We sell play-food sets to toy retailers and want a push-along toy shopping cart for children from three years, sold already filled with such a set.
It will be used indoors, on hard floors and thin rugs, and it is also the package in which the set is sold.

1. Volume is 60,000 a year. Factory cost is at most 6 euros each, without the play food and with tooling paid separately.
2. It ships assembled and takes no more than 460 mm in length, 320 mm in width and 550 mm in height. Empty, it weighs at most 1.3 kg.
3. The handle is 430 to 530 mm above the floor, with 160 mm of free width for two small hands.
4. The basket holds at least 8 litres and carries 2.5 kg. A second, lower place carries 0.4 kg.
5. Fully loaded, it rolls on a hard level floor with a push of 5 N or less.
6. A child's hands resting on top of the handle with 20 N do not tip the empty cart back.
7. In the shop the basket is closed all round with its contents on view; the smallest pieces are 40 mm across. The closed top stands a hand pressing with 25 N. An adult frees it at home. After that a child can open and shut it, and it stays open unaided.
8. Toy safety: gaps beside the wheels are under 5 mm or over 12 mm, and parts that a child can grasp stay on under a pull of 90 N.
9. Colours do not chip or rub off, and the cart can be wiped with a damp cloth.
10. We have injection presses up to 650 tonnes, drilling and printing equipment and assembly benches. Regular suppliers offer blow moulding, bent tube and wire, stampings, turned parts, timber, textiles, fasteners and packaging.

The designer's answer:

**Where the weight sits**

I start with the loads. The shopping is 2.9 kg in all; with a cart near 1.1 kg that makes 4.0 kg, or 39 N on the floor. Hands add 20 N. If the rear wheels had to take all of that, it would be about 30 N each.

The handle position settles the side view. With the rear axle straight below the bar, resting hands could never tip the cart, but a 90 mm wheel there would reach 27 mm behind the bar's rear face, where the child's feet go. I put the axle 27 mm ahead of the bar, so that the wheel ends level with the bar's rear face. Tipping is then a sum to watch: 20 N × 27 mm needs the 10.8 N of the empty cart to act at least 50 mm ahead of the axle. Another 24 mm forward would give the feet more room, but the cart would rear at about 28 N, and children will lean on the bar harder than that. The basket goes well forward too, between axles 320 mm apart.

**A basket that needs no paint and no screws**

A frame of bent steel tube is the obvious alternative. Two metres of 12 × 1 mm tube weigh 0.27 kg/m × 2 m = 0.54 kg, over 40 % of the mass limit before anything holds shopping, and the coating can chip. A single moulded tub of 8 litres, with openings on all four sides, needs a slide in the mould for each side and still has no legs or handle arms.

I split the cart the other way. Each side is one moulding with basket wall, leg and handle arm, drawn across the cart. A front panel, rear panel, tray and handle bar join the two sides. Every moulding is polypropylene, coloured right through: it takes the strain of a snap, wipes clean and has no paint to lose.

The cross pieces have 14 fixing points. Screws would mean 840,000 a year and the time to drive them, so each point is a snap stud. The panels and tray have 13 mm studs, the bar 21 mm. Behind its neck each stud has a ring, which the socket's lip catches by 0.6 mm a side. The socket is a tube slit 13 mm deep into fingers. Spreading one by 0.6 mm, 11 mm from its root, strains it by 2 to 3 %, and only once. The bore behind the lip opens to the outside of the frame, so the catch needs no slide, and the round stud ends show there.

The frames are 2 mm shells, 20.5 mm deep at the bands, and spread 1.5° toward the rear. Ribs inside cross the leg's neck and the arm's root. Between the frames' inner planes the basket has a side area of about 55,000 mm² and a mean width of 184 mm, which gives 10 litres.

The floor is a separate 2 mm plate in grooves of both frames and both panels. It has 11 cross ribs, 8 mm deep and 25 mm apart. If 25 N presses in the middle and only three ribs share it, each sees 25 × 211 / 4 / 3 = 440 N·mm. With a section modulus of 33 mm³ that is 13 MPa, about half of what polypropylene bears before it yields. Spread over all 11 ribs for months in the shop, the load makes only 2 MPa.

The panels are drawn square to their walls, with the studs on the parting line. The tray lies between the legs at 19.5°, with a pan 13 mm deep and a round nose over the front axle.

**Rolling without metal**

A 6 mm steel axle in plain bores would halve the bearing friction, but I don't need that. A moulded 12 mm journal in a 90 mm wheel, with a friction coefficient of 0.3, takes 39 × 0.3 × 6 / 45 = 1.6 N. So the axles are moulded too, and each ends in a slotted tip whose barbs stand 0.65 mm over the wheel's bore. That saves bought rods and caps. Bending in the cross-shaped part of the shaft is small: 30 N × 18 mm over 118 mm³ is about 5 MPa.

The wheels don't swivel. Castors would add forks and pivots to pay for; the child skids the cart round or lifts one end. One mould makes all four wheels. The spread of the frames does cost a second axle mould, since the front axle is 272 mm long and the rear 288 mm.

Beside the wheel there are two gaps to control. At the front the smooth rim runs 1.8 to 2.5 mm from the leg. At the rear the frame's spread turns the leg's face away from the rim: the gap would reach 4.2 mm, and nearly 6 mm with the wheel pulled out and rocked. So a ridge on the leg, square to the rear axle, follows the rim 2 mm away from it. The ribs in the wheel's open back end 14 mm inside the rim, so a finger there has room.

**A bar for small hands**

A solid bar of 37 mm would weigh 0.19 kg and cool slowly. A single ribbed half would put rib edges under the palms. I make two halves: the front one has ribs inside, and the rear one is a 2.5 mm shell that closes over them. Both share the studs, so the frame sockets lock them together. At 37 mm the bar is thick for a three-year-old, and I want children to try it, and to walk behind it, before the moulds are cut.

**Shop package first, toy afterwards**

A film or carton sleeve would close the basket, but it would be thrown away and leave no top for play. I use a hinged lid, a 1.8 mm plate arched by 8 mm, with holes of 30 mm at most so that 40 mm pieces stay in. Skirts along its sides stand on the frame rims. Its 5 mm pins sit in closed eyes and are trapped once both frames are on. A bought 2.5 mm nylon cable tie holds its front to the front panel until an adult cuts it. A child then lifts the lid by a hole. It swings 124° and leans on the bar, with its weight behind the pivot, so it stays there.

**Assembly**

One frame lies on its outer face. Floor and end panels go together and press in as a group; then come the tray, the joined bar, the lid on one pin, and both axles. The second frame presses over everything. The wheels snap on last, the basket is filled and the tie closed.

**Check against the brief**

1. Cost: not costed. One plastic for all the mouldings, no screws and moulded axles serve it; material, press time and assembly must be priced against the 6 euros before release.
2. Size: met, 414 × 289 × 497 mm of 460 × 320 × 550 mm. Mass: met, 1.1 kg of 1.3 kg.
3. Handle: met. The bar spans 457 to 494 mm above the floor (430 to 530 mm asked), and 195 mm between the arms (160 mm asked).
4. Volume: met, about 10 litres against 8. The 2.5 kg and 0.4 kg loads: to be tested through the whole cart. I expect the floor to sink about 2 mm, or up to 5 mm if all the load presses in the middle.
5. Push: met by calculation, about 2 N of the 5 N allowed, with some rolling loss.
6. Resting hands: met by calculation. I estimate the centre of mass 154 mm ahead of the rear axle, so the cart rears at 10.8 × 154 / 27 = 62 N, against 20 N. With the lid open, its roughly 90 g moves back and the figure falls to about 56 N. A child who leans harder will tip it; it is no walking aid, and I have yet to ask the buyer for a warning on the pack. The wheels, level with the bar's rear face, cost the feet some room.
7. Closed basket with contents on view: met, no opening passes a ball over 30 mm and the pieces are 40 mm. Opening and staying open: met, the open lid's middle lies 55 mm behind its pivot. 25 N on the lid: to be tested; I expect it to sink up to 5 mm.
8. Wheel gaps: met by calculation. The rim gap is 1.8 to 2.5 mm at the front wheels and 2 mm at the rear ones. End play adds 0.7 mm and rocking the wheel about 1.1 mm, so the widest gap is 2.5 + 0.7 + 1.1 = 4.3 mm, which leaves 0.7 mm below the limit for moulding tolerance. The 90 N pulls: to be tested.
9. Colour and cleaning: met, coloured through and unpainted.
10. Presses: met by calculation. The frame, the largest moulding, covers about 930 cm²; at 0.5 t/cm² that takes 465 of the 650 tonnes.

Other weak spots remain. About 3 N sideways at the handle tips the free, empty cart, and so does a similar push on the edge of the open lid. If the cart is held, a hard push there can bend the lid for good. Both stay open: the lid's ears need stiffening before release, and the buyer must say whether so light a cart may tip sideways. With the basket clamped, I expect 90 N sideways to sway the handle some 10 mm.

design.py (build123d, millimetres) builds the pieces and their assembly, and ends with product, the parts list, where each made piece names the folder of its shop programs. Its other words: bodies: what moves as one, the first standing still; joins: how the copies of a body hold; joints: a tree, each at 0 in the pose drawn; holds_by: the pair that keeps a setting, or hand, or load; stops: copies that meet at the end of a range; rolls: how it runs on the floor; cables: drawn only; order: each copy with the way it comes from, and how far; show: about six seconds of the product at work; along: threaded on before the wire is fixed; carries: the load of its use; yearly: how many are made in a year; spec: the ratings, loads, sizes and flows of such a product.

FILE: design.py
"""Toy shopping cart: two side frames snapped on to the cross pieces, a lid, and four wheels on two axles."""
from functools import cache
from math import cos, radians, sin, tan

from build123d import *


WALL, RIB, DRAFT, PLAY = 2, 1.4, 2.5, 0.2
HALF, FLARE = 88.5, 1.5  # half the room between the frames at x = 0; they spread toward the rear

# Wheels and axles
AXLES, WHEEL_R, WHEEL_W, SHOULDER_R = (3, 323), 45, 26, 6
DISH_R, DISH_DEEP, CROWN_DEEP, WELL_R, WELL_DEEP = 33, 3.5, 1.5, 10, 7
PETALS, PETAL_TURN, PETAL_R, PETAL_DEEP, SPOKE = 5, 17, 24, 0.8, (11, 2.6)
WHEEL_RIBS, RIB_BACK = 8, 14  # the ribs stay a finger's width from the leg and from the tray's stud behind the wheel
TIP_D, TIP_LONG, TIP_SLOT, SLOT_LEAN = 13.6, 6.5, 4, 45
SHAFT_D, JOURNAL_D, BLADE, COLLAR_D, COLLAR_THICK, KEY_LONG = 14, 12, 3, 20, 2.5, 4
BEARING_LONG, HUB_BACK, HUB_PLAY, END_PLAY = 19.5, 1.5, 0.3, 0.5
PRONG_LONG, PRONG_RELIEF, JOURNAL_CORE = 10.5, 0.3, 7
RIDGE_ARC = (106, 202)  # where the leg passes behind the rear wheel's rim, in degrees round the axle

# Basket, in side view
BOTTOM, FRONT_X, REAR_X = 153, -2, 277  # its underside, and where that begins and ends
FRONT_LEAN, REAR_LEAN, FRONT_HIGH, REAR_HIGH = 9, 11.5, 160, 229
FRONT_RIM, REAR_RIM, LOW_BAND = 23, 39, 46  # widths of the bands
BAND_DEEP, STEP, CORNER_R, RIM_R = 20.5, 3, 14, 6
WAVE_X, WAVE_PITCH, WAVE_HIGH, WAVE_R = 37, 90, 12, 80
ROPES, ROPE_AT, ROPE_PITCH, ROPE_SLOPE, ROPE_ANGLE, ROPE_BEND = 6, (10, 311), 55, 11, 48, 46
GROOVE_R, GROOVE_DEEP = 12, 0.8
ROUND_WINDOWS, WINDOW_D, WINDOW_DEEP = [(21, 241), (62, 246)], 23, 4
UPPER_WINDOWS, LOWER_WINDOWS = [(36, 258), (77, 266)], [(8, 225), (45, 228)]
FAN_R, HOLLOW_R, HOLLOW_DEEP = 26, 34, 3

# Leg, strut and handle arm; outlines are corners (x, z, radius)
SLOPE, DECK, NOSE_R, BELLY, LEG_LONG = 19.5, 28, 24, 30, 218  # the straight front of the leg
LEG_REAR = [(177, 76, 130), (320, 6, 28), (356, 43, 28), (267, 142, 15), (271, 172, 7), (212, 172, 7)]
STRUT = [(75, 96, 3), (104, 101, 3), (137, 160, 3), (110, 160, 3)]
ARM = [(243, 349, 11), (309, 349, 11), (320, 429, 32), (365, 463, 11), (346, 495, 11), (281, 457, 70)]
ARM_GROOVES, ARM_GROOVE_ANGLE, ARM_BEND = [(288, 409), (300, 442)], 20, 36
LEG_DEEP, LEG_R, STRUT_DEEP, ARM_DEEP, ARM_R = 18.5, 5, 5, 18, 9
GRIP_AT, HEAD_R, HEAD_DEEP = (350, 475), 22, 19.5

# Studs and their sockets
STUD_D, STUD_LONG, STUD_IN, BOSS_WALL = 13, 23, 12.5, 2.1
LOW_STUD, FRONT_STUD, REAR_STUD = 20, 147, 211  # up the panels
BARB, LIP, FINGER, FINGER_LONG, SLIT, STUD_BLADE = 0.6, 3, 1.5, 13, 2, 2.4
SNAP_PLAY, GUSSET_PITCH, GUSSET_LONG, GUSSET_LOW = 0.3, 8, 17, 5

# End panels
HOLE_D, HOLE_PITCH, OVAL, DART = 25, (51, 36), (14, 19), (16, 19)
RIPPLE_PITCH, RIPPLE_HIGH, RIPPLE_R, STEP_LEAN = 58, 5, 75, 35
TIE_HOLE, TIE_UP = 3, 150
REAR_PANEL_HIGH, REAR_PANEL_RIM = 225, 35

# Floor
FLOOR_Z, FLOOR_X, FLOOR_RIBS, FLOOR_RIB_PITCH = 161, (9.9, 265.4), (11, 4), (25, 55)
FLOOR_TAB, FLOOR_BEVEL, RIB_RAMP = 10.8, (2, 0.6), 66
LEDGE, SIDE_LEDGE_LONG, END_LEDGE_LONG = 5, 230, 150

# Tray, along the slope of the leg
TRAY_END, TRAY_SKIRT, PAN, PAN_DEEP, PAN_RIM, PAN_R, PAN_LEAN = 99, -3, (9, 91), 13, 6.5, 6.5, 22
TRAY_STUDS, TRAY_STUD_V, TRAY_STUD_LONG = (30, 86), 16, 20  # the first stud is behind the wheel
TRAY_HOLE_D, TRAY_PITCH, TRAY_OVAL, TRAY_DART = 16, (23.5, 34), (15, 8), (7.5, 6.5)

# Grip
GRIP_D, GRIP_STUD_D, GRIP_STUD_LONG = 37, 21, 21
WEAVE_PITCH, WEAVE_LONG, WEAVE_DEEP, WEAVE_RIDGE = 38, 57, 0.9, 3.5
GRIP_WALL, GRIP_TURN, FIN = 2.5, 60, (5, 24, 1.5)
CELLS, CELL_WIDE, GRIP_RIB, CHEEK = 10, 29, 1.3, 3.5
SEAM, COVER_PLAY, TONGUE_LONG = STUD_BLADE / 2, 0.1, 19  # the cover's seam lies so far off the grip's axis

# Lid, forward from its pivot
PIVOT, LID_SLOPE, LID_LONG, LID_TAIL, LID_THICK, CROWN = (280, 375), 11.65, 311, 24, 1.8, 8
LID_HALF, LID_BELLY, LID_WAIST, LID_SHOULDER, LID_WAVE = 94.5, (180, 98), 91.5, 80, 6
LID_HOLE_D, LID_OVAL, LID_PITCH, LID_MIDDLE, LID_TIE = 30, (25, 16), (43, 64), 145, 297
EAR_D, EAR_THICK, EAR_Y = 12, 2.4, 92.5
SKIRT = 2.2  # it stands on the rims, and leaves no gap under the arch
LID_RIB, LID_RIB_Y, LID_RIB_DEEP = 1.3, (19.5, 44.5), 3
CROSS_RIB, CROSS_RIB_DEEP, CROSS_RIBS = 1.7, 7, [(-292, 175.6), (2.5, 181)]  # each by its place and length
PIN_D, PIN_LONG, EYE_WALL, LID_OPEN = 5, 12, 1.5, 123.8

# Ribs inside a frame (middle, length, slope): across the leg's neck, across the arm's root, its brace, and the web of the lid's eye
FRAME_RIBS = [((235, BOTTOM + RIB), 74, 0), ((282, 368), 68, 11), ((282.5, 339.5), 84, -36), ((280.7, 371.5), 7, 101)]

FLARED = Pos(0, 0, HALF) * Rot(0, -FLARE, 0)
GRIP_PLACE = Pos(GRIP_AT[0], 0, GRIP_AT[1]) * Rot(0, -GRIP_TURN, 90)
LID_PLACE = Pos(PIVOT[0], 0, PIVOT[1]) * Rot(0, -LID_SLOPE, 0)


def half(x):
    """Half the room between the frames at x."""
    return HALF + x * tan(radians(FLARE))


def reach(start, angle, along, across=0):
    """The point so far along a slanted line in side view, and so far to its left."""
    c, s = cos(radians(angle)), sin(radians(angle))
    return start[0] + along * c - across * s, start[1] + along * s + across * c


def front(up, inward=0):
    return reach((FRONT_X, BOTTOM), 90 + FRONT_LEAN, up, -inward)


def rear(up, inward=0):
    return reach((REAR_X, BOTTOM), 90 - REAR_LEAN, up, inward)


def on_slope(u, v):
    return reach((0, WHEEL_R), SLOPE, u, v)


def seat(at, turn=0):
    """A place on the inner plane of a frame."""
    return Pos(*at, half(at[0])) * Rot(0, 0, turn)


# Every snap socket of a frame: place, turn of its fingers, diameter and length of its stud
SOCKETS = [
    *[(front(up, STUD_IN), FRONT_LEAN, STUD_D, STUD_LONG) for up in (LOW_STUD, FRONT_STUD)],
    *[(rear(up, STUD_IN), -REAR_LEAN, STUD_D, STUD_LONG) for up in (LOW_STUD, REAR_STUD)],
    *[(on_slope(u, TRAY_STUD_V), SLOPE, STUD_D, TRAY_STUD_LONG) for u in TRAY_STUDS],
    (GRIP_AT, 90 - GRIP_TURN, GRIP_STUD_D, GRIP_STUD_LONG),
]


def outline(corners, inset=0):
    """A polygon from (x, y) or (x, y, corner radius), anticlockwise."""
    with BuildSketch() as sketch:
        Polygon(*[c[:2] for c in corners], align=None)
        for x, y, radius in (c for c in corners if len(c) > 2):
            fillet(sketch.vertices().sort_by_distance((x, y, 0))[0], radius)
        if inset:
            offset(amount=-inset, kind=Kind.INTERSECTION)
    return sketch.sketch


def turned(profile, axis=Axis.Z):
    """A body of revolution from corners (x, z)."""
    with BuildPart() as body:
        with BuildSketch(Plane.XZ):
            add(outline(profile))
        revolve(axis=axis)
    return body.part


def drafted(shape, height, angle=DRAFT):
    """An extrusion along Z that narrows away from its sketch."""
    base = Plane(shape.center(), z_dir=(0, 0, height))
    with BuildPart() as block:
        extrude(shape, abs(height), dir=base.z_dir)
        draft(block.faces() - block.faces().filter_by(Axis.Z), base, angle)
    return block.part


def pad(shape, depth, edge, inset):
    """A drafted block with a round edge."""
    with BuildPart() as block:
        add(drafted(shape, depth - inset))
        fillet(block.faces().sort_by(Axis.Z)[-1].edges(), edge - inset)
    return block.part


def band(corners, depth, corner, edges, inset):
    """A strip of the basket's side that curls round both its corners; edges: the lower and the upper radius."""
    with BuildPart() as strip:
        add(drafted(outline(corners, inset), depth - inset))
        ends = strip.faces().sort_by(Axis.Z)[-1].edges().sort_by(Axis.X)
        fillet([ends[0], ends[-1]], corner - inset)
        for side, radius in zip((0, -1), edges):
            long_edges = strip.faces().sort_by(Axis.Z)[-1].edges().sort_by(Axis.X)[1:-1]
            fillet(long_edges.sort_by(Axis.Y)[side], radius - inset)
    return strip.part


def groove(length, bend):
    """A round groove along X under z = 0, which bends down beyond both ends."""
    lift = GROOVE_R - GROOVE_DEEP
    with BuildPart() as cutter:
        with BuildSketch(Plane.YZ) as profile:
            with Locations((0, lift)):
                Circle(GROOVE_R)
        extrude(amount=length)
        for end, turn in ((0, -1), (length, 1)):
            revolve(Pos(end, 0) * profile.sketch, Axis((end, 0, lift - bend), (0, turn, 0)), 45)
    return cutter.part


def roped(block, points, angle, bend):
    """Slanted rope grooves across the face of a block, which follow its round edges and fade out there."""
    face = block.faces().sort_by(Axis.Z)[-1]
    with BuildPart() as rope:
        add(block)
        for at in points:
            span = (face & Edge.make_line(*[(*reach(at, angle, far), face.center().Z) for far in (-45, 45)])).edges()[0]
            add(Plane(span @ 0, span % 0, (0, 0, 1)).location * groove(span.length, bend), mode=Mode.SUBTRACT)
    return rope.part


@cache
def frame_body(inset=0):
    """The outside of a side frame as a solid, Z outward; with an inset, the room within it."""
    wall = [front(LOW_BAND / 2, STEP), rear(LOW_BAND / 2, STEP), rear(REAR_HIGH - 12, STEP), front(FRONT_HIGH - 10, STEP)]
    wave = [(WAVE_X + k * WAVE_PITCH / 2, front(LOW_BAND)[1] - WAVE_HIGH * (1 - k % 2), WAVE_R) for k in range(4, -1, -1)]
    foot = [front(0), rear(0), rear(LOW_BAND + 2), *wave, front(LOW_BAND)]
    top = [front(FRONT_HIGH - FRONT_RIM), rear(REAR_HIGH - REAR_RIM), rear(REAR_HIGH), front(FRONT_HIGH)]
    leg = [(*on_slope(-NOSE_R, DECK), NOSE_R), (*on_slope(-NOSE_R, -BELLY), BELLY), *LEG_REAR, (*on_slope(LEG_LONG, DECK), 20)]
    rim = band(top, BAND_DEEP, CORNER_R, (STEP, RIM_R), inset)
    arm = pad(outline(ARM, inset), ARM_DEEP, ARM_R, inset)
    if not inset:
        rim = roped(rim, [reach(ROPE_AT, ROPE_SLOPE, k * ROPE_PITCH) for k in range(ROPES)], ROPE_ANGLE, ROPE_BEND)
        arm = roped(arm, ARM_GROOVES, ARM_GROOVE_ANGLE, ARM_BEND)
    with BuildSketch() as head:
        with Locations(GRIP_AT):
            Circle(HEAD_R - inset)
    with BuildPart() as body:
        add(band(wall, BAND_DEEP - STEP, CORNER_R - STEP, (), inset))
        add(band(foot, BAND_DEEP, CORNER_R, (RIM_R, STEP), inset))
        add(rim)
        add(arm)
        add(pad(head.sketch, HEAD_DEEP, ARM_R, inset))
        add(pad(outline(leg, inset), LEG_DEEP, LEG_R, inset))
        add(pad(outline(STRUT, inset), STRUT_DEEP, STRUT_DEEP / 2, inset))
    return FLARED * body.part


def bore(d, start, length):
    """A drafted bore for a stud or an axle of diameter d, opening outward."""
    return turned([(0, start), (d / 2 + 0.1, start), (d / 2 + 0.35, length + 1), (0, length + 1)])


def boss(d, length):
    """The collar round a stud or an axle on the outside of a frame."""
    r = d / 2 + BOSS_WALL
    return turned([(0, 10), (r + 0.3, 10), (r, length, 1.2), (0, length)])


def rim_ridge():
    """A ridge on the outside of the leg, which follows the rear wheel's rim and ends square to the axle."""
    r, side = WHEEL_R - WALL / 2, RIB / 2
    wedge = outline([(0, 0), *[reach((0, 0), angle, 2 * WHEEL_R) for angle in RIDGE_ARC]])
    with BuildPart() as ridge:
        add(turned([(r - side - 0.4, 10), (r + side + 0.4, 10), (r + side, BEARING_LONG), (r - side, BEARING_LONG)]))
        add(drafted(wedge, 2 * BEARING_LONG), mode=Mode.INTERSECT)
    return seat((AXLES[1], WHEEL_R)) * ridge.part


def socket(d, length):
    """A tube slit into four fingers, or six for the grip, with a lead-in and a lip at their free ends."""
    r, root, cuts = d / 2, length - 1.5, 2 if d == STUD_D else 3
    with BuildPart() as tube:
        add(turned([(r + 0.2, PLAY), (r + FINGER, PLAY), (r + FINGER + 0.35, root), (r - BARB, root), (r - BARB, LIP - 1)]))
        with BuildSketch():
            for k in range(cuts):
                Rectangle(2 * d, SLIT, rotation=(k + 0.5) * 180 / cuts)
        extrude(amount=FINGER_LONG, taper=1, mode=Mode.SUBTRACT)
    return tube.part


def lid_eye():
    """The bearing of the lid's pin, a closed tube, and its countersunk bore."""
    r, mouth, end = PIN_D / 2 + PLAY, EAR_Y + 2 * PLAY - half(PIVOT[0]), ARM_DEEP - WALL - 0.2
    tube = turned([(0, mouth), (r + EYE_WALL, mouth), (r + EYE_WALL + 0.2, end + 1), (0, end + 1)])
    return tube, turned([(0, mouth), (r + 0.7, mouth), (r + 0.1, mouth + 1), (r - 0.1, end), (0, end)])


def frame_ribs():
    """Ribs that tie the flanges of leg and arm into those of the basket."""
    with BuildPart() as ribs:
        with BuildSketch(Plane.XY.offset(half(REAR_X) + BAND_DEEP)):
            for middle, long, slope in FRAME_RIBS:
                with Locations(middle):
                    Rectangle(long, RIB, rotation=slope)
        extrude(amount=-BAND_DEEP - 4, taper=0.6)
        add(frame_body(WALL / 2), mode=Mode.INTERSECT)
    return ribs.part


def ledges(long, low, high):
    """Two ledges along X under z = 0, with a groove for the floor between low and high."""
    with BuildPart() as pair:
        with BuildSketch(Plane.XY.offset(WALL / 4)):
            with Locations((0, low - RIB / 2), (0, high + RIB / 2)):
                Rectangle(long, RIB)
        extrude(amount=-LEDGE - WALL / 4, taper=DRAFT)
    return pair.part


def windows(grow=0):
    """The openings of a side frame, which widen inward; grown, their collars, which narrow."""
    with BuildSketch() as disc:
        Circle(WINDOW_D / 2 + grow)
    with BuildSketch() as fan:
        Circle(FAN_R + grow)
        with Locations((grow, 0)):
            Rectangle(2 * FAN_R, 3 * FAN_R, align=(Align.MAX, Align.CENTER), mode=Mode.INTERSECT)
        with Locations((-FAN_R / 2, HOLLOW_DEEP - HOLLOW_R)):
            Circle(HOLLOW_R - grow, mode=Mode.SUBTRACT)
        fillet(fan.vertices(), 2 + grow)
    side = -1 if grow else 1
    rows = ((disc, ROUND_WINDOWS, 0), (fan, UPPER_WINDOWS, 0), (fan, LOWER_WINDOWS, 180))
    return [seat(at, turn) * Pos(0, 0, BAND_DEEP - STEP + side) * drafted(shape.sketch, -WINDOW_DEEP - side, -side) for shape, row, turn in rows for at in row]


@cache
def make_left_frame():
    with BuildPart() as frame:
        add(frame_body())
        add([seat(at) * boss(d, length) for at, turn, d, length in SOCKETS])
        add([seat((x, WHEEL_R)) * boss(SHAFT_D, BEARING_LONG) for x in AXLES])
        add(rim_ridge())
        add(frame_body(WALL), mode=Mode.SUBTRACT)
        add(frame_ribs())

        # Windows, each with a collar turned inward
        add(windows(RIB))
        add(windows(), mode=Mode.SUBTRACT)

        # The groove for the floor
        add(FLARED * Pos(sum(FLOOR_X) / 2, 0, BAND_DEEP - WALL) * ledges(SIDE_LEDGE_LONG, FLOOR_Z, FLOOR_Z + WALL + PLAY))

        # Snap sockets
        add([seat(at, turn) * socket(d, length) for at, turn, d, length in SOCKETS])
        add([seat(at) * bore(d, LIP, length) for at, turn, d, length in SOCKETS], mode=Mode.SUBTRACT)

        # Axle seats, notched for the axle's key
        r, root = SHAFT_D / 2 + WALL, LEG_DEEP - WALL / 2
        for x in AXLES:
            place = seat((x, WHEEL_R), SLOT_LEAN)
            add(place * turned([(0, PLAY), (r - 0.2, PLAY), (r + 0.15, root), (0, root)]))
            add(place * bore(SHAFT_D, PLAY, BEARING_LONG), mode=Mode.SUBTRACT)
            with BuildSketch(place):
                Rectangle(COLLAR_D + 2, BLADE + 2 * PLAY)
            extrude(amount=KEY_LONG + END_PLAY, taper=1, mode=Mode.SUBTRACT)

        tube, eye = lid_eye()
        add(seat(PIVOT) * tube)
        add(seat(PIVOT) * eye, mode=Mode.SUBTRACT)
    return frame.part


def make_right_frame():
    return mirror(make_left_frame(), Plane.YZ)


def quadrants(x0, x1, blade, r):
    """Four drafted pockets that leave a cross of two blades on a shaft along X."""
    with BuildPart() as pockets:
        with BuildSketch(Plane.XY.offset(r + 1)):
            with Locations(*[((x0 + x1) / 2, side * (blade / 2 + r / 2 - 0.1)) for side in (1, -1)]):
                Rectangle(x1 - x0, r)
        extrude(amount=blade / 2 - r - 1, taper=1.5)
        mirror(about=Plane.XY)
    return pockets.part


def gussets(high):
    """Two ribs that tie the root of a stud to the wall above it."""
    with BuildPart() as ribs:
        with BuildSketch(Plane.XY.offset(high)):
            with GridLocations(0, GUSSET_PITCH, 1, 2):
                Rectangle(3 * GUSSET_LONG, RIB)
        extrude(amount=-high - 2 * GUSSET_LOW, taper=0.6)
        with BuildSketch(Plane.XZ):
            add(outline([(-1, -GUSSET_LOW), (-1, high - 1), (-GUSSET_LONG, high - 1), (-2.5, -GUSSET_LOW)]))
        extrude(amount=STUD_D, both=True, mode=Mode.INTERSECT)
    return ribs.part


def stud(d, length):
    """A snap stud along X, on the parting: a neck, a ring that the socket's lip catches, a cross of blades, and a domed end."""
    r = d / 2
    neck, catch = r - BARB - 0.1, LIP + SNAP_PLAY
    with BuildPart() as peg:
        add(turned([(-1, 0), (length + 1, 0), (length + 0.4, r, 1), (catch, r), (catch, neck), (-1, neck)], Axis.X))
        add([quadrants(0.1, catch - 0.2, STUD_BLADE, r), quadrants(catch + FINGER, length - 1.5, STUD_BLADE, r)], mode=Mode.SUBTRACT)
    return peg.part


def braced_stud(length, high):
    """A stud on a root tab with gussets, for the edge of a panel or of the tray."""
    with BuildPart() as peg:
        with BuildSketch():
            with Locations((-WALL / 2, 0)):
                Rectangle(WALL - 0.4, STUD_D + 2)
        extrude(amount=-STUD_D / 2 - 1, taper=1)
        Cylinder(STUD_D / 2 + 0.8, 2 * WALL, rotation=(0, 90, 0), mode=Mode.INTERSECT)
        add(stud(STUD_D, length))
        add(gussets(high))
    return peg.part


def dart(wide, high):
    """A triangle with round corners, pointing up."""
    return outline([(-wide / 2, -high / 3, wide / 8), (wide / 2, -high / 3, wide / 8), (0, 2 * high / 3, wide / 8)])


def panel_body(edge, high, rim, inset=0):
    """An end panel as a solid, X across, Y up, Z outward, with a sunk field between two rippled bands; edge is front or rear."""
    low, top = (half(edge(up, STUD_IN)[0]) for up in (0, high))
    ripple = [(k * RIPPLE_PITCH / 2, RIPPLE_HIGH * (k % 2 - 0.5), (RIPPLE_R,) if abs(k) < 4 else ()) for k in range(-4, 5)]
    field = [(x, LOW_BAND + rise, *r) for x, rise, r in ripple] + [(-x, high - rim - rise, *r) for x, rise, r in ripple]
    with BuildPart() as body:
        add(drafted(outline([(-low, 0), (low, 0), (top, high), (-top, high)], inset), STUD_IN - inset))
        ends = body.faces().sort_by(Axis.Z)[-1].edges().sort_by(Axis.Y)
        fillet([ends[0], ends[-1]], RIM_R - inset)
        sunk = drafted(outline(field, -1.5 - inset / 2), -STEP - 0.5, STEP_LEAN)
        add(Pos(0, 0, STUD_IN - inset + 0.5) * sunk, mode=Mode.SUBTRACT)
        if not inset:
            fillet(body.edges(Select.LAST).group_by(Axis.Z)[-1].filter_by(GeomType.CIRCLE), STEP)
    return body.part


def panel(edge, lean, high, rim, top_stud, rows):
    middle, (across, up) = (LOW_BAND + high - rim) / 2 + 1, HOLE_PITCH
    with BuildPart() as wall:
        add(panel_body(edge, high, rim))
        add(panel_body(edge, high, rim, WALL), mode=Mode.SUBTRACT)

        # Round holes, ovals between them, and darts all round
        with BuildSketch(Plane.XY.offset(STUD_IN - STEP + 1)):
            with Locations((0, middle)):
                with GridLocations(across, up, 3, rows):
                    Circle(HOLE_D / 2)
                with GridLocations(across, up, 2, rows - 1):
                    Ellipse(OVAL[0] / 2, OVAL[1] / 2)
                for side, turn in ((-1, 0), (1, 180)):
                    with Locations((0, side * (rows * up / 2 - 1))), GridLocations(across, 0, 4, 1):
                        add(dart(*DART), rotation=turn)
                    with Locations((side * (1.5 * across - 1), 0)), GridLocations(0, up, 1, rows - 1):
                        add(dart(DART[0], DART[0]), rotation=90 * side)
        extrude(amount=-2 * WALL, mode=Mode.SUBTRACT)

        # The floor's end lies on the tip of one ledge and under the root of another
        under, over = ((z - edge(0, inward)[1]) / cos(radians(lean)) for z, inward in ((FLOOR_Z, WALL + LEDGE), (FLOOR_Z + WALL, WALL)))
        add(Pos(0, 0, STUD_IN - WALL) * ledges(END_LEDGE_LONG, under + PLAY, over + PLAY))

        for level in (LOW_STUD, top_stud):
            root = Pos(half(edge(level, STUD_IN)[0]), 0) * braced_stud(STUD_LONG, STUD_IN)
            add([Pos(0, level) * Rot(0, 0, turn) * root for turn in (0, 180)])
    return wall.part


def make_front_panel():
    with BuildPart() as wall:
        add(panel(front, FRONT_LEAN, FRONT_HIGH, FRONT_RIM, FRONT_STUD, 2))
        with Locations((0, TIE_UP, STUD_IN)):
            Hole(TIE_HOLE / 2, 2 * WALL)
    return wall.part


def make_rear_panel():
    return panel(rear, REAR_LEAN, REAR_PANEL_HIGH, REAR_PANEL_RIM, REAR_STUD, 3)

def floor_plan(x0, x1, beyond, *radius):
    """An outline from x0 to x1 that reaches so far beyond the inner planes of the frames."""
    return outline([(x, side * (half(x) + beyond), *radius) for x, side in ((x0, -1), (x1, -1), (x1, 1), (x0, 1))])

def make_floor():
    """A ribbed plate: a tab at each end lies in the groove of a panel, and its bevelled long edges in those of the frames."""
    (x0, x1), tongue = FLOOR_X, BAND_DEEP - WALL - 2 * PLAY
    with BuildSketch() as grid:
        with Locations(((x0 + x1) / 2, 0)):
            with GridLocations(FLOOR_RIB_PITCH[0], 0, FLOOR_RIBS[0], 1):
                Rectangle(RIB, 3 * HALF)
            with GridLocations(0, FLOOR_RIB_PITCH[1], 1, FLOOR_RIBS[1]):
                Rectangle(FLOOR_RIB_PITCH[0] * (FLOOR_RIBS[0] - 1), RIB)

    # The cross ribs ramp up over the frames' bottom flanges, and end at their ledges
    with BuildPart() as ribs:
        add(drafted(grid.sketch, BOTTOM - FLOOR_Z, 1))
        add(drafted(floor_plan(x0 - HALF, x1 + HALF, tongue - LEDGE - 0.6), BOTTOM - FLOOR_Z - 1, RIB_RAMP), mode=Mode.INTERSECT)
    with BuildPart() as floor:
        extrude(floor_plan(x0, x1, tongue), WALL)
        for face in floor.faces().filter_by(Axis.Z):
            chamfer(face.edges().group_by(SortBy.LENGTH)[-1], *FLOOR_BEVEL, reference=face)
        extrude(floor_plan(x0 - FLOOR_TAB, x1 + FLOOR_TAB, -WALL - 1.3, 2), WALL)
        add(ribs.part)
    return floor.part


def tray_side(inset=0):
    """The tray in side view: round nose, deck and rear edge."""
    lean, low = (DECK - TRAY_SKIRT) * tan(radians(1)), TRAY_SKIRT - inset
    return outline([(-NOSE_R - lean, low), (TRAY_END + lean, low), (TRAY_END, DECK, 5), (-NOSE_R, DECK, NOSE_R)], inset)


def tray_half(u):
    return half(on_slope(u, TRAY_STUD_V)[0])


def tray_plan(u0, u1, inset, *radius):
    return [(u, side * (tray_half(u) - inset), *radius) for u, side in ((u0, -1), (u1, -1), (u1, 1), (u0, 1))]


def tray_body(inset=0):
    """The tray as a solid, X along its slope; it is as wide as the frames' room at the level of its studs."""
    spread = (TRAY_STUD_V - TRAY_SKIRT) * tan(radians(FLARE))
    sides = drafted(outline(tray_plan(-2 * NOSE_R, 2 * TRAY_END, inset - spread)), 2 * DECK, FLARE)
    with BuildPart() as body:
        with BuildSketch(Plane.XZ):
            add(tray_side(inset))
        extrude(amount=2 * HALF, both=True)
        add(Pos(0, 0, TRAY_SKIRT) * sides, mode=Mode.INTERSECT)
    return body.part


def tray_underside():
    """The open room behind the nose and below the studs."""
    with BuildPart() as room:
        with BuildSketch(Plane.XZ):
            add(tray_side(WALL))
            Rectangle(2 * TRAY_END, 2 * TRAY_STUD_V, align=(Align.MIN, Align.CENTER))
            Rectangle(4 * TRAY_END, 2 * TRAY_STUD_V, mode=Mode.INTERSECT)
        extrude(amount=2 * HALF, both=True)
    return room.part


def tray_pan(grow=0):
    """The hollow of the pan; grown by a wall, its underside."""
    top = DECK - grow / 2
    mouth = outline(tray_plan(*PAN, PAN_RIM, PAN_R), -0.9 * grow)
    return Pos(0, 0, top) * drafted(mouth, DECK - PAN_DEEP - grow - top, PAN_LEAN)


def make_tray():
    along, across = TRAY_PITCH
    with BuildPart() as tray:
        add(tray_body())
        add([tray_body(WALL), tray_underside()], mode=Mode.SUBTRACT)
        add(tray_pan(WALL))
        for u in TRAY_STUDS:
            root = Pos(tray_half(u), 0) * braced_stud(TRAY_STUD_LONG, DECK - TRAY_STUD_V)
            add([Pos(u, 0, TRAY_STUD_V) * Rot(0, 0, turn) * root for turn in (90, -90)])
        add(tray_pan(), mode=Mode.SUBTRACT)

        # Round holes, ovals between them, and darts at both ends
        with BuildSketch(Plane.XY.offset(DECK - PAN_DEEP)):
            with Locations((sum(PAN) / 2, 0)):
                with GridLocations(along, across, 3, 5):
                    Circle(TRAY_HOLE_D / 2)
                with GridLocations(along, across, 2, 4):
                    Ellipse(TRAY_OVAL[0] / 2, TRAY_OVAL[1] / 2)
                for side in (-1, 1):
                    with Locations((side * 1.3 * along, 0)), GridLocations(0, across, 1, 4):
                        add(dart(*TRAY_DART), rotation=90 * side)
        extrude(amount=-WALL, mode=Mode.SUBTRACT)
    return tray.part


def grip_cells():
    """Two rows of cells that core the grip out behind its cover, between cross ribs and a spine."""
    end, r = half(GRIP_AT[0]), GRIP_D / 2
    pitch, side = 2 * (end - GRIP_WALL) / CELLS, CELL_WIDE / 2
    with BuildPart() as cells:
        with BuildSketch(Plane.XY.offset(-r - 1)):
            with GridLocations(pitch, r + GRIP_RIB, CELLS, 2):
                Rectangle(pitch - GRIP_RIB, r)
        extrude(amount=GRIP_D, taper=0.55)

        # The shell keeps its wall on top, and runs down past the seam as two cheeks
        with BuildSketch(Plane.YZ):
            cheek = [(r + 1, -r - 1), (r + 1, -CHEEK), (side + 0.1, -CHEEK), (side - 0.3, r)]
            add(outline(cheek + [(-y, *rest) for y, *rest in cheek[::-1]]))
            with BuildSketch(mode=Mode.INTERSECT):
                Circle(r - GRIP_WALL)
                Rectangle(2 * GRIP_D, GRIP_D, align=(Align.CENTER, Align.MAX))
        extrude(amount=end, both=True, mode=Mode.INTERSECT)
    return cells.part


def grip_bar():
    """The grip and its cover as one solid: a bar along X with a woven relief and a snap stud at each end."""
    end, r = half(GRIP_AT[0]), GRIP_D / 2

    # One lozenge of the weave: a shallow scoop with a ridge across its middle
    with BuildPart() as scoop:
        with BuildSketch(Plane.XZ):
            Polygon((0, r - WEAVE_DEEP), (WEAVE_LONG, r + WEAVE_DEEP), (-WEAVE_LONG, r + WEAVE_DEEP), align=None)
            Polygon((WEAVE_RIDGE, r - 2), (0, r + 1), (-WEAVE_RIDGE, r - 2), align=None, mode=Mode.SUBTRACT)
        extrude(amount=r / 2, both=True)
    with BuildPart() as bar:
        add(turned([(-end - 0.3, 0), (end + 0.3, 0), (end - 0.5, r, 4), (0.5 - end, r, 4)], Axis.X))
        for k in range(-2, 3):
            add([Pos(k * WEAVE_PITCH, 0) * Rot(45 * (k % 2) - 22.5 + 90 * n, 0, 0) * scoop.part for n in range(4)], mode=Mode.SUBTRACT)
        add([Rot(0, 0, turn) * Pos(end, 0) * stud(GRIP_STUD_D, GRIP_STUD_LONG) for turn in (0, 180)])

        # Fins on the parting enter the slits of the sockets, so that the grip can't turn
        Box(2 * (end + FIN[0]), FIN[1], FIN[2])
    return bar.part


def beyond_seam(tongue, side, angle):
    """All that lies beyond the seam on one side of the bar, out to so far along the studs."""
    with BuildSketch(Plane.XY.offset(side * SEAM)) as plan:
        Rectangle(2 * (half(GRIP_AT[0]) + tongue), 2 * GRIP_D)
    return drafted(plan.sketch, side * GRIP_D, angle)


def cover_room(play=0, end_play=0):
    """The hollow within the cover's wall; less the play, the room for the grip's cheeks and ribs."""
    end, r = half(GRIP_AT[0]) - GRIP_WALL - end_play, GRIP_D / 2 - GRIP_WALL - play
    corner = () if play else (WALL,)
    return turned([(-end, 0), (end, 0), (end - 0.8, r, *corner), (0.8 - end, r, *corner)], Axis.X)


def make_grip():
    """The front half of the bar, with both end discs whole; its cheeks lap inside the cover, and its ribs back it."""
    with BuildPart() as grip:
        add(grip_bar())
        add(grip_cells(), mode=Mode.SUBTRACT)
        add(beyond_seam(TONGUE_LONG + 0.3, -1, -1.5) - cover_room(COVER_PLAY, WALL), mode=Mode.SUBTRACT)
    return grip.part


def make_grip_cover():
    """The half of the bar that the palms push on. A tongue at each end completes the stud, so that the sockets lock the halves together."""
    with BuildPart() as cover:
        add(grip_bar())
        add(beyond_seam(TONGUE_LONG, 1, 1.5), mode=Mode.INTERSECT)
        add(cover_room(), mode=Mode.SUBTRACT)
    return cover.part


def crowned(rise):
    """All that lies under the lid's arch, so far above the middle of its plate; the arch spans from the front edge to the pivot."""
    radius = LID_LONG**2 / (8 * CROWN)
    with BuildPart() as arch:
        with BuildSketch(Plane.XZ):
            with Locations((-LID_LONG / 2, CROWN - radius)):
                Circle(radius + rise)
            with Locations((-LID_LONG / 2, 0)):
                Rectangle(2 * LID_LONG, LID_LONG, mode=Mode.INTERSECT)
        extrude(amount=2 * LID_HALF, both=True)
    return arch.part


def lid_plan(inset=0):
    """The lid from above: a wavy front edge, sides that spread with the rims, and a waist between the arms."""
    side = [(-LID_LONG, 0, 60), (LID_WAVE - LID_LONG, LID_HALF / 2, 120), (-LID_LONG - 2, LID_HALF, 12), (-LID_BELLY[0], LID_BELLY[1], 1000),
            (-LID_SHOULDER, LID_HALF, 20), (12 - LID_SHOULDER, LID_WAIST, 20), (LID_TAIL, LID_WAIST, 4)]
    return outline([(x, -y, r) for x, y, r in side] + side[:0:-1], inset)


def hanging(shape):
    """Ribs that narrow downward from above the lid's arch."""
    return [Pos(0, 0, CROWN + 1) * drafted(face, -CROWN - 1 - CROSS_RIB_DEEP, 0.55) for face in shape.faces()]


def lid_skirts():
    """A skirt under each side edge of the lid, which stands on the rim of the frame."""
    (nose, _), (tail, _) = CROSS_RIBS
    with BuildSketch() as edges:
        add(lid_plan(0.1))
        add(lid_plan(SKIRT + 0.1), mode=Mode.SUBTRACT)
        with Locations(((nose + tail) / 2, 0)):
            Rectangle(tail - nose + 4, 3 * LID_HALF, mode=Mode.INTERSECT)
    low, high = ((LID_PLACE.inverse() * Pos(xyz(corner))).position for corner in (front(FRONT_HIGH), rear(REAR_HIGH)))
    with BuildPart() as skirts:
        add(hanging(edges.sketch))
        split(bisect_by=Plane(low, z_dir=(high - low).cross(Vector(0, 1, 0))))
    return skirts.part


def lid_ribs():
    """Low ribs between the rows of holes; one cross rib joins the ears, and the other locates the nose between the rims."""
    (nose, _), (tail, _) = CROSS_RIBS
    with BuildSketch() as long_ribs:
        with Locations(*[((nose + tail) / 2, side * y) for y in LID_RIB_Y for side in (1, -1)]):
            Rectangle(tail - nose, LID_RIB)
    with BuildSketch() as cross_ribs:
        for x, long in CROSS_RIBS:
            with Locations((x, 0)):
                Rectangle(CROSS_RIB, long)
    with BuildPart() as ribs:
        add(hanging(long_ribs.sketch))
        add(crowned(-LID_THICK / 2 - LID_RIB_DEEP), mode=Mode.SUBTRACT)
        add(hanging(cross_ribs.sketch))
        add(lid_skirts())
        add(crowned(0), mode=Mode.INTERSECT)
    return ribs.part


def make_lid():
    with BuildPart() as lid:
        with BuildSketch():
            add(lid_plan())
            with Locations((-LID_MIDDLE, 0)):
                with GridLocations(*LID_PITCH, 7, 3):
                    Circle(LID_HOLE_D / 2, mode=Mode.SUBTRACT)
                with GridLocations(*LID_PITCH, 6, 2):
                    Ellipse(LID_OVAL[0] / 2, LID_OVAL[1] / 2, mode=Mode.SUBTRACT)
            with Locations((-LID_TIE, 0)):
                Circle(TIE_HOLE / 2, mode=Mode.SUBTRACT)
        extrude(amount=4 * CROWN, both=True)
        add(crowned(LID_THICK / 2), mode=Mode.INTERSECT)
        add(crowned(-LID_THICK / 2), mode=Mode.SUBTRACT)
        add(lid_ribs())

        # An ear at each rear corner
        ear, pin, back, tip = EAR_D / 2, PIN_D / 2, EAR_Y - EAR_THICK, EAR_Y + PIN_LONG
        lug = turned([(back, 0), (tip, 0), (tip, pin - 1.2), (tip - 2.5, pin), (EAR_Y, pin), (EAR_Y - 0.2, ear, 0.7), (back + 0.2, ear, 0.7), (back, 1.5)], Axis.X)
        add([Rot(0, 0, turn) * lug for turn in (90, -90)])
    return lid.part


def wheel_body(inset=0):
    """The wheel as a solid, Z from its open back to its face: tread, shoulder, dish, and a well for the axle's tip."""
    face, r, dish, well = WHEEL_W - inset, WHEEL_R - inset, DISH_R + 0.7 * inset, WELL_R + inset
    return turned([(0, 0), (r, 0), (r - 0.5, face, SHOULDER_R - inset), (dish, face, 3 - inset), (dish - 2, face - DISH_DEEP, 1 + inset),
                   (well + 0.3, face - CROWN_DEEP, 1 + inset / 2), (well, face - WELL_DEEP), (0, face - WELL_DEEP)])


def hub_bore():
    """The parallel bearing bore, with a lead-in for the barbs."""
    r, long = (JOURNAL_D + HUB_PLAY) / 2, WHEEL_W - WELL_DEEP
    return turned([(0, -HUB_BACK), (r + 0.6, -HUB_BACK), (r, 1 - HUB_BACK), (r, long), (0, long)])


def make_wheel():
    hub, hub_long = (JOURNAL_D + HUB_PLAY) / 2 + WALL, WHEEL_W - WELL_DEEP - WALL / 2
    with BuildPart() as ribs:
        with BuildSketch(Plane.XY.offset(WHEEL_W)):
            with PolarLocations((hub + WHEEL_R) / 2 - 1, WHEEL_RIBS):
                Rectangle(WHEEL_R - hub + 1, RIB)
        extrude(amount=RIB_BACK - WHEEL_W, taper=0.6)
        add(wheel_body(WALL / 2), mode=Mode.INTERSECT)
    with BuildPart() as wheel:
        add(wheel_body())
        add(wheel_body(WALL), mode=Mode.SUBTRACT)
        add(turned([(0, -HUB_BACK), (hub, -HUB_BACK), (hub + 0.3, hub_long), (0, hub_long)]))
        add(ribs.part)
        add(hub_bore(), mode=Mode.SUBTRACT)

        # Shallow petals in the dish, with a slim spoke between each two
        middle, level = (DISH_R + WELL_R) / 2 + 0.5, WHEEL_W - (DISH_DEEP + CROWN_DEEP) / 2
        with PolarLocations(middle, PETALS, PETAL_TURN), Locations((0, 0, level + PETAL_R - PETAL_DEEP)):
            Sphere(PETAL_R, rotation=(90, 0, 0), mode=Mode.SUBTRACT)
        with BuildSketch(Plane.XY.offset(level - 0.9)):
            with PolarLocations(middle - 2, PETALS, PETAL_TURN + 180 / PETALS):
                SlotOverall(*SPOKE)
        extrude(amount=1.9, taper=10)
    return wheel.part


def axle_catch(x):
    """How far out along the axle at x its barbs catch the wheel."""
    return half(x) + BEARING_LONG + HUB_BACK + WHEEL_W - WELL_DEEP + 2 * END_PLAY


def tip_core(x):
    """The slot that parts an axle's tip into two prongs, and the blind pocket behind it that cores the journal out."""
    root, end, gap = axle_catch(x) - PRONG_LONG, axle_catch(x) + TIP_LONG + 1, TIP_SLOT / 2
    with BuildPart() as core:
        extrude(outline([(root, -gap, 1.5), (end, -gap - 0.2), (end, gap + 0.2), (root, gap, 1.5)]), SHAFT_D / 2 + 1, both=True)
        with BuildSketch(Plane.YZ.offset(root + 2)):
            SlotOverall(JOURNAL_CORE, TIP_SLOT - 0.1, rotation=90)
        extrude(amount=half(x) + BEARING_LONG - root - 2, taper=0.6)
    return core.part


def axle(x):
    """A cross-shaped shaft along X with a keyed collar inside each frame; at each end a whole round journal carries the wheel, and a snap tip keeps it on."""
    collar, catch = half(x), axle_catch(x)
    shoulder, root, end = collar + BEARING_LONG - PLAY, catch - PRONG_LONG, catch + TIP_LONG
    r, journal, barb = SHAFT_D / 2, JOURNAL_D / 2, TIP_D / 2 + 0.2
    with BuildPart() as key:
        with Locations((collar - 1, 0)):
            Box(KEY_LONG + 1, COLLAR_D - 1, BLADE - 0.2, align=(Align.MIN, Align.CENTER, Align.CENTER))
        chamfer(key.edges().filter_by(Axis.Y).group_by(Axis.X)[-1], 0.9)
    with BuildPart() as shaft:
        add(turned([(0, 0), (end, 0), (end - 0.5, journal - 1, 2), (catch + 1, barb), (catch, barb), (catch, journal),
                    (shoulder, journal), (shoulder - 0.1, r), (collar, r), (collar - 0.1, COLLAR_D / 2),
                    (collar - COLLAR_THICK + 0.2, COLLAR_D / 2), (collar - COLLAR_THICK, r), (0, r)], Axis.X))
        add([quadrants(-5, collar - COLLAR_THICK - 0.2, BLADE, r), quadrants(collar + 0.2, shoulder - COLLAR_THICK, BLADE, r)], mode=Mode.SUBTRACT)
        add(key.part)

        # The prongs fall away toward the slot, so that its edges stay off the bore; the barbs fit the bore when squeezed
        for start, long, wide, thick in ((root, PRONG_LONG, JOURNAL_D - 0.1, JOURNAL_D - 2 * PRONG_RELIEF), (catch, TIP_LONG, TIP_D, JOURNAL_D - 0.1)):
            with BuildSketch(Plane.YZ.offset(start)):
                Circle(TIP_D)
                SlotOverall(wide, thick, mode=Mode.SUBTRACT)
            extrude(amount=long, mode=Mode.SUBTRACT)
        add(tip_core(x), mode=Mode.SUBTRACT)
        mirror(about=Plane.YZ)
    return shaft.part


def make_front_axle():
    return axle(AXLES[0])


def make_rear_axle():
    return axle(AXLES[1])


def xyz(point, y=0):
    """A point of the side view in the cart."""
    return point[0], y, point[1]


def tie(*points):
    """The run of the cable tie from (up the front panel, inward, heading in side view)."""
    return [["frame", xyz(front(up, inward)), xyz(reach((0, 0), heading, 1))] for up, inward, heading in points]


# Every wheel: name, the middle of its back, side
WHEELS = [(f"{end} {hand} wheel", (x, side * (half(x) + BEARING_LONG + END_PLAY + HUB_BACK), WHEEL_R), side)
          for end, x in zip(("Front", "Rear"), AXLES) for hand, side in (("left", -1), ("right", 1))]

if __name__ == "__main__":
    wheel = make_wheel()
    assembly = Compound(children=[
        Rot(90, 0, 0) * make_left_frame(),  # Left frame-1
        Rot(90, 180, 0) * make_right_frame(),  # Right frame-1
        Pos(xyz(front(0, STUD_IN))) * Rot(0, -FRONT_LEAN, 0) * Rot(90, -90, 0) * make_front_panel(),  # Front panel-1
        Pos(xyz(rear(0, STUD_IN))) * Rot(0, REAR_LEAN, 0) * Rot(90, 90, 0) * make_rear_panel(),  # Rear panel-1
        Pos(0, 0, FLOOR_Z) * make_floor(),  # Floor-1
        Pos(0, 0, WHEEL_R) * Rot(0, -SLOPE, 0) * make_tray(),  # Tray-1
        GRIP_PLACE * make_grip(),  # Grip-1
        GRIP_PLACE * Rot(180, 0, 0) * make_grip_cover(),  # Grip cover-1
        LID_PLACE * make_lid(),  # Lid-1
        Pos(AXLES[0], 0, WHEEL_R) * Rot(0, -SLOT_LEAN, 90) * make_front_axle(),  # Front axle-1
        Pos(AXLES[1], 0, WHEEL_R) * Rot(0, -SLOT_LEAN, 90) * make_rear_axle(),  # Rear axle-1
        *[Pos(at) * Rot(-90 * side, 0, 0) * wheel for name, at, side in WHEELS],  # Wheel
    ])

COLOURS = {"#dc1f28 plastic": ["Left frame", "Right frame"],
           "#0b9bd3 plastic": ["Front panel", "Rear panel", "Floor", "Tray", "Grip", "Grip cover", "Lid"],
           "#f2d224 plastic": ["Front axle", "Rear axle", "Wheel"]}
STUDDED = ["Front panel-1", "Rear panel-1", "Tray-1", "Grip-1", "Grip cover-1"]
WHEEL_COPIES = {name: f"Wheel-{k}" for k, (name, at, side) in enumerate(WHEELS, 1)}
OUTWARD = 180 + FRONT_LEAN

product = {
    "name": "Toy shopping cart",
    "yearly": 60000,
    "pieces": {name: {"folder": name.lower().replace(" ", "_"), "material": "PP", "finish": colour} for colour, names in COLOURS.items() for name in names},
    "bodies": {"frame": ["Right frame-1"], "lid": ["Lid-1"], **{name: [copy] for name, copy in WHEEL_COPIES.items()}},
    "joins": [
        *[[copy, frame, "snap"] for copy in STUDDED for frame in ("Left frame-1", "Right frame-1")],
        # A wheel snaps over the barbs and then turns freely behind them, so this join holds it only along the axle
        *[[copy, f"{name.split()[0]} axle-1", "snap"] for name, copy in WHEEL_COPIES.items()],
    ],
    "joints": [
        {"name": "lid", "type": "hinge", "on": "frame", "moves": "lid", "at": xyz(PIVOT), "axis": [0, 1, 0], "range": [0, LID_OPEN], "holds_by": "hand"},
        *[{"name": name, "type": "hinge", "on": "frame", "moves": name, "at": at, "axis": [0, 1, 0]} for name, at, side in WHEELS],
    ],
    # Shut, the lid stands on the rims of both frames; open, the lid leans on the grip
    "stops": [{"joint": "lid", "at": 0, "between": ["Lid-1", "Left frame-1"]}, {"joint": "lid", "at": LID_OPEN, "between": ["Lid-1", "Grip-1"]}],
    "rolls": {"along": [-1, 0, 0], "wheels": [[name, copy] for name, copy in WHEEL_COPIES.items()]},
    "cables": [
        {"d": 1.6, "finish": "white plastic", "through": tie(
            (TIE_UP, -2.5, 105), (FRONT_HIGH + 6, 4, 35), (FRONT_HIGH + 2.5, 16.5, -80), (TIE_UP, 10, OUTWARD), (TIE_UP, -2, OUTWARD))},
        {"d": 5, "finish": "white plastic", "through": tie((TIE_UP, -PLAY, OUTWARD), (TIE_UP, -4, OUTWARD))},
    ],
    "order": [
        {"put": ["Right frame-1"]},
        # The panels hold the floor upright and in line for the grooves of both frames
        {"group": "basket", "steps": [{"put": ["Floor-1"]}, {"put": ["Front panel-1"], "from": [-1, 0, 0], "travel": 30},
                                      {"put": ["Rear panel-1"], "from": [1, 0, 0], "travel": 30}]},
        {"group": "grip", "steps": [{"put": ["Grip-1"]}, {"put": ["Grip cover-1"], "from": xyz(reach((0, 0), GRIP_TURN - 90, 1)), "travel": 30}]},
        *[{"put": [copy], "from": [0, -1, 0], "travel": 260} for copy in ["@basket", "Tray-1", "@grip", "Lid-1", "Front axle-1", "Rear axle-1"]],
        {"put": ["Left frame-1"], "from": [0, -1, 0], "travel": 70},
        {"put": ["Wheel-1", "Wheel-3"], "from": [0, -1, 0], "travel": 40},
        {"put": ["Wheel-2", "Wheel-4"], "from": [0, 1, 0], "travel": 40},
    ],
    "show": [{"move": {"roll": 300}, "seconds": 2}, {"move": {"lid": LID_OPEN}, "seconds": 1.5},
             {"move": {"lid": 0}, "seconds": 1.2}, {"move": {"roll": 0}, "seconds": 1.5}],
    "carries": [{"on": ["Floor-1"], "newtons": 30}, {"on": ["Tray-1"], "newtons": 5}, {"on": ["Grip-1"], "newtons": 25}],
    "spec": {"size": [414, 289, 497], "grams": 1120,
             "loads": [{"on": "Grip-1", "newtons": 25, "way": [0, 0, -1]}, {"on": "Lid-1", "newtons": 30, "way": [0, 0, -1]}]},
}
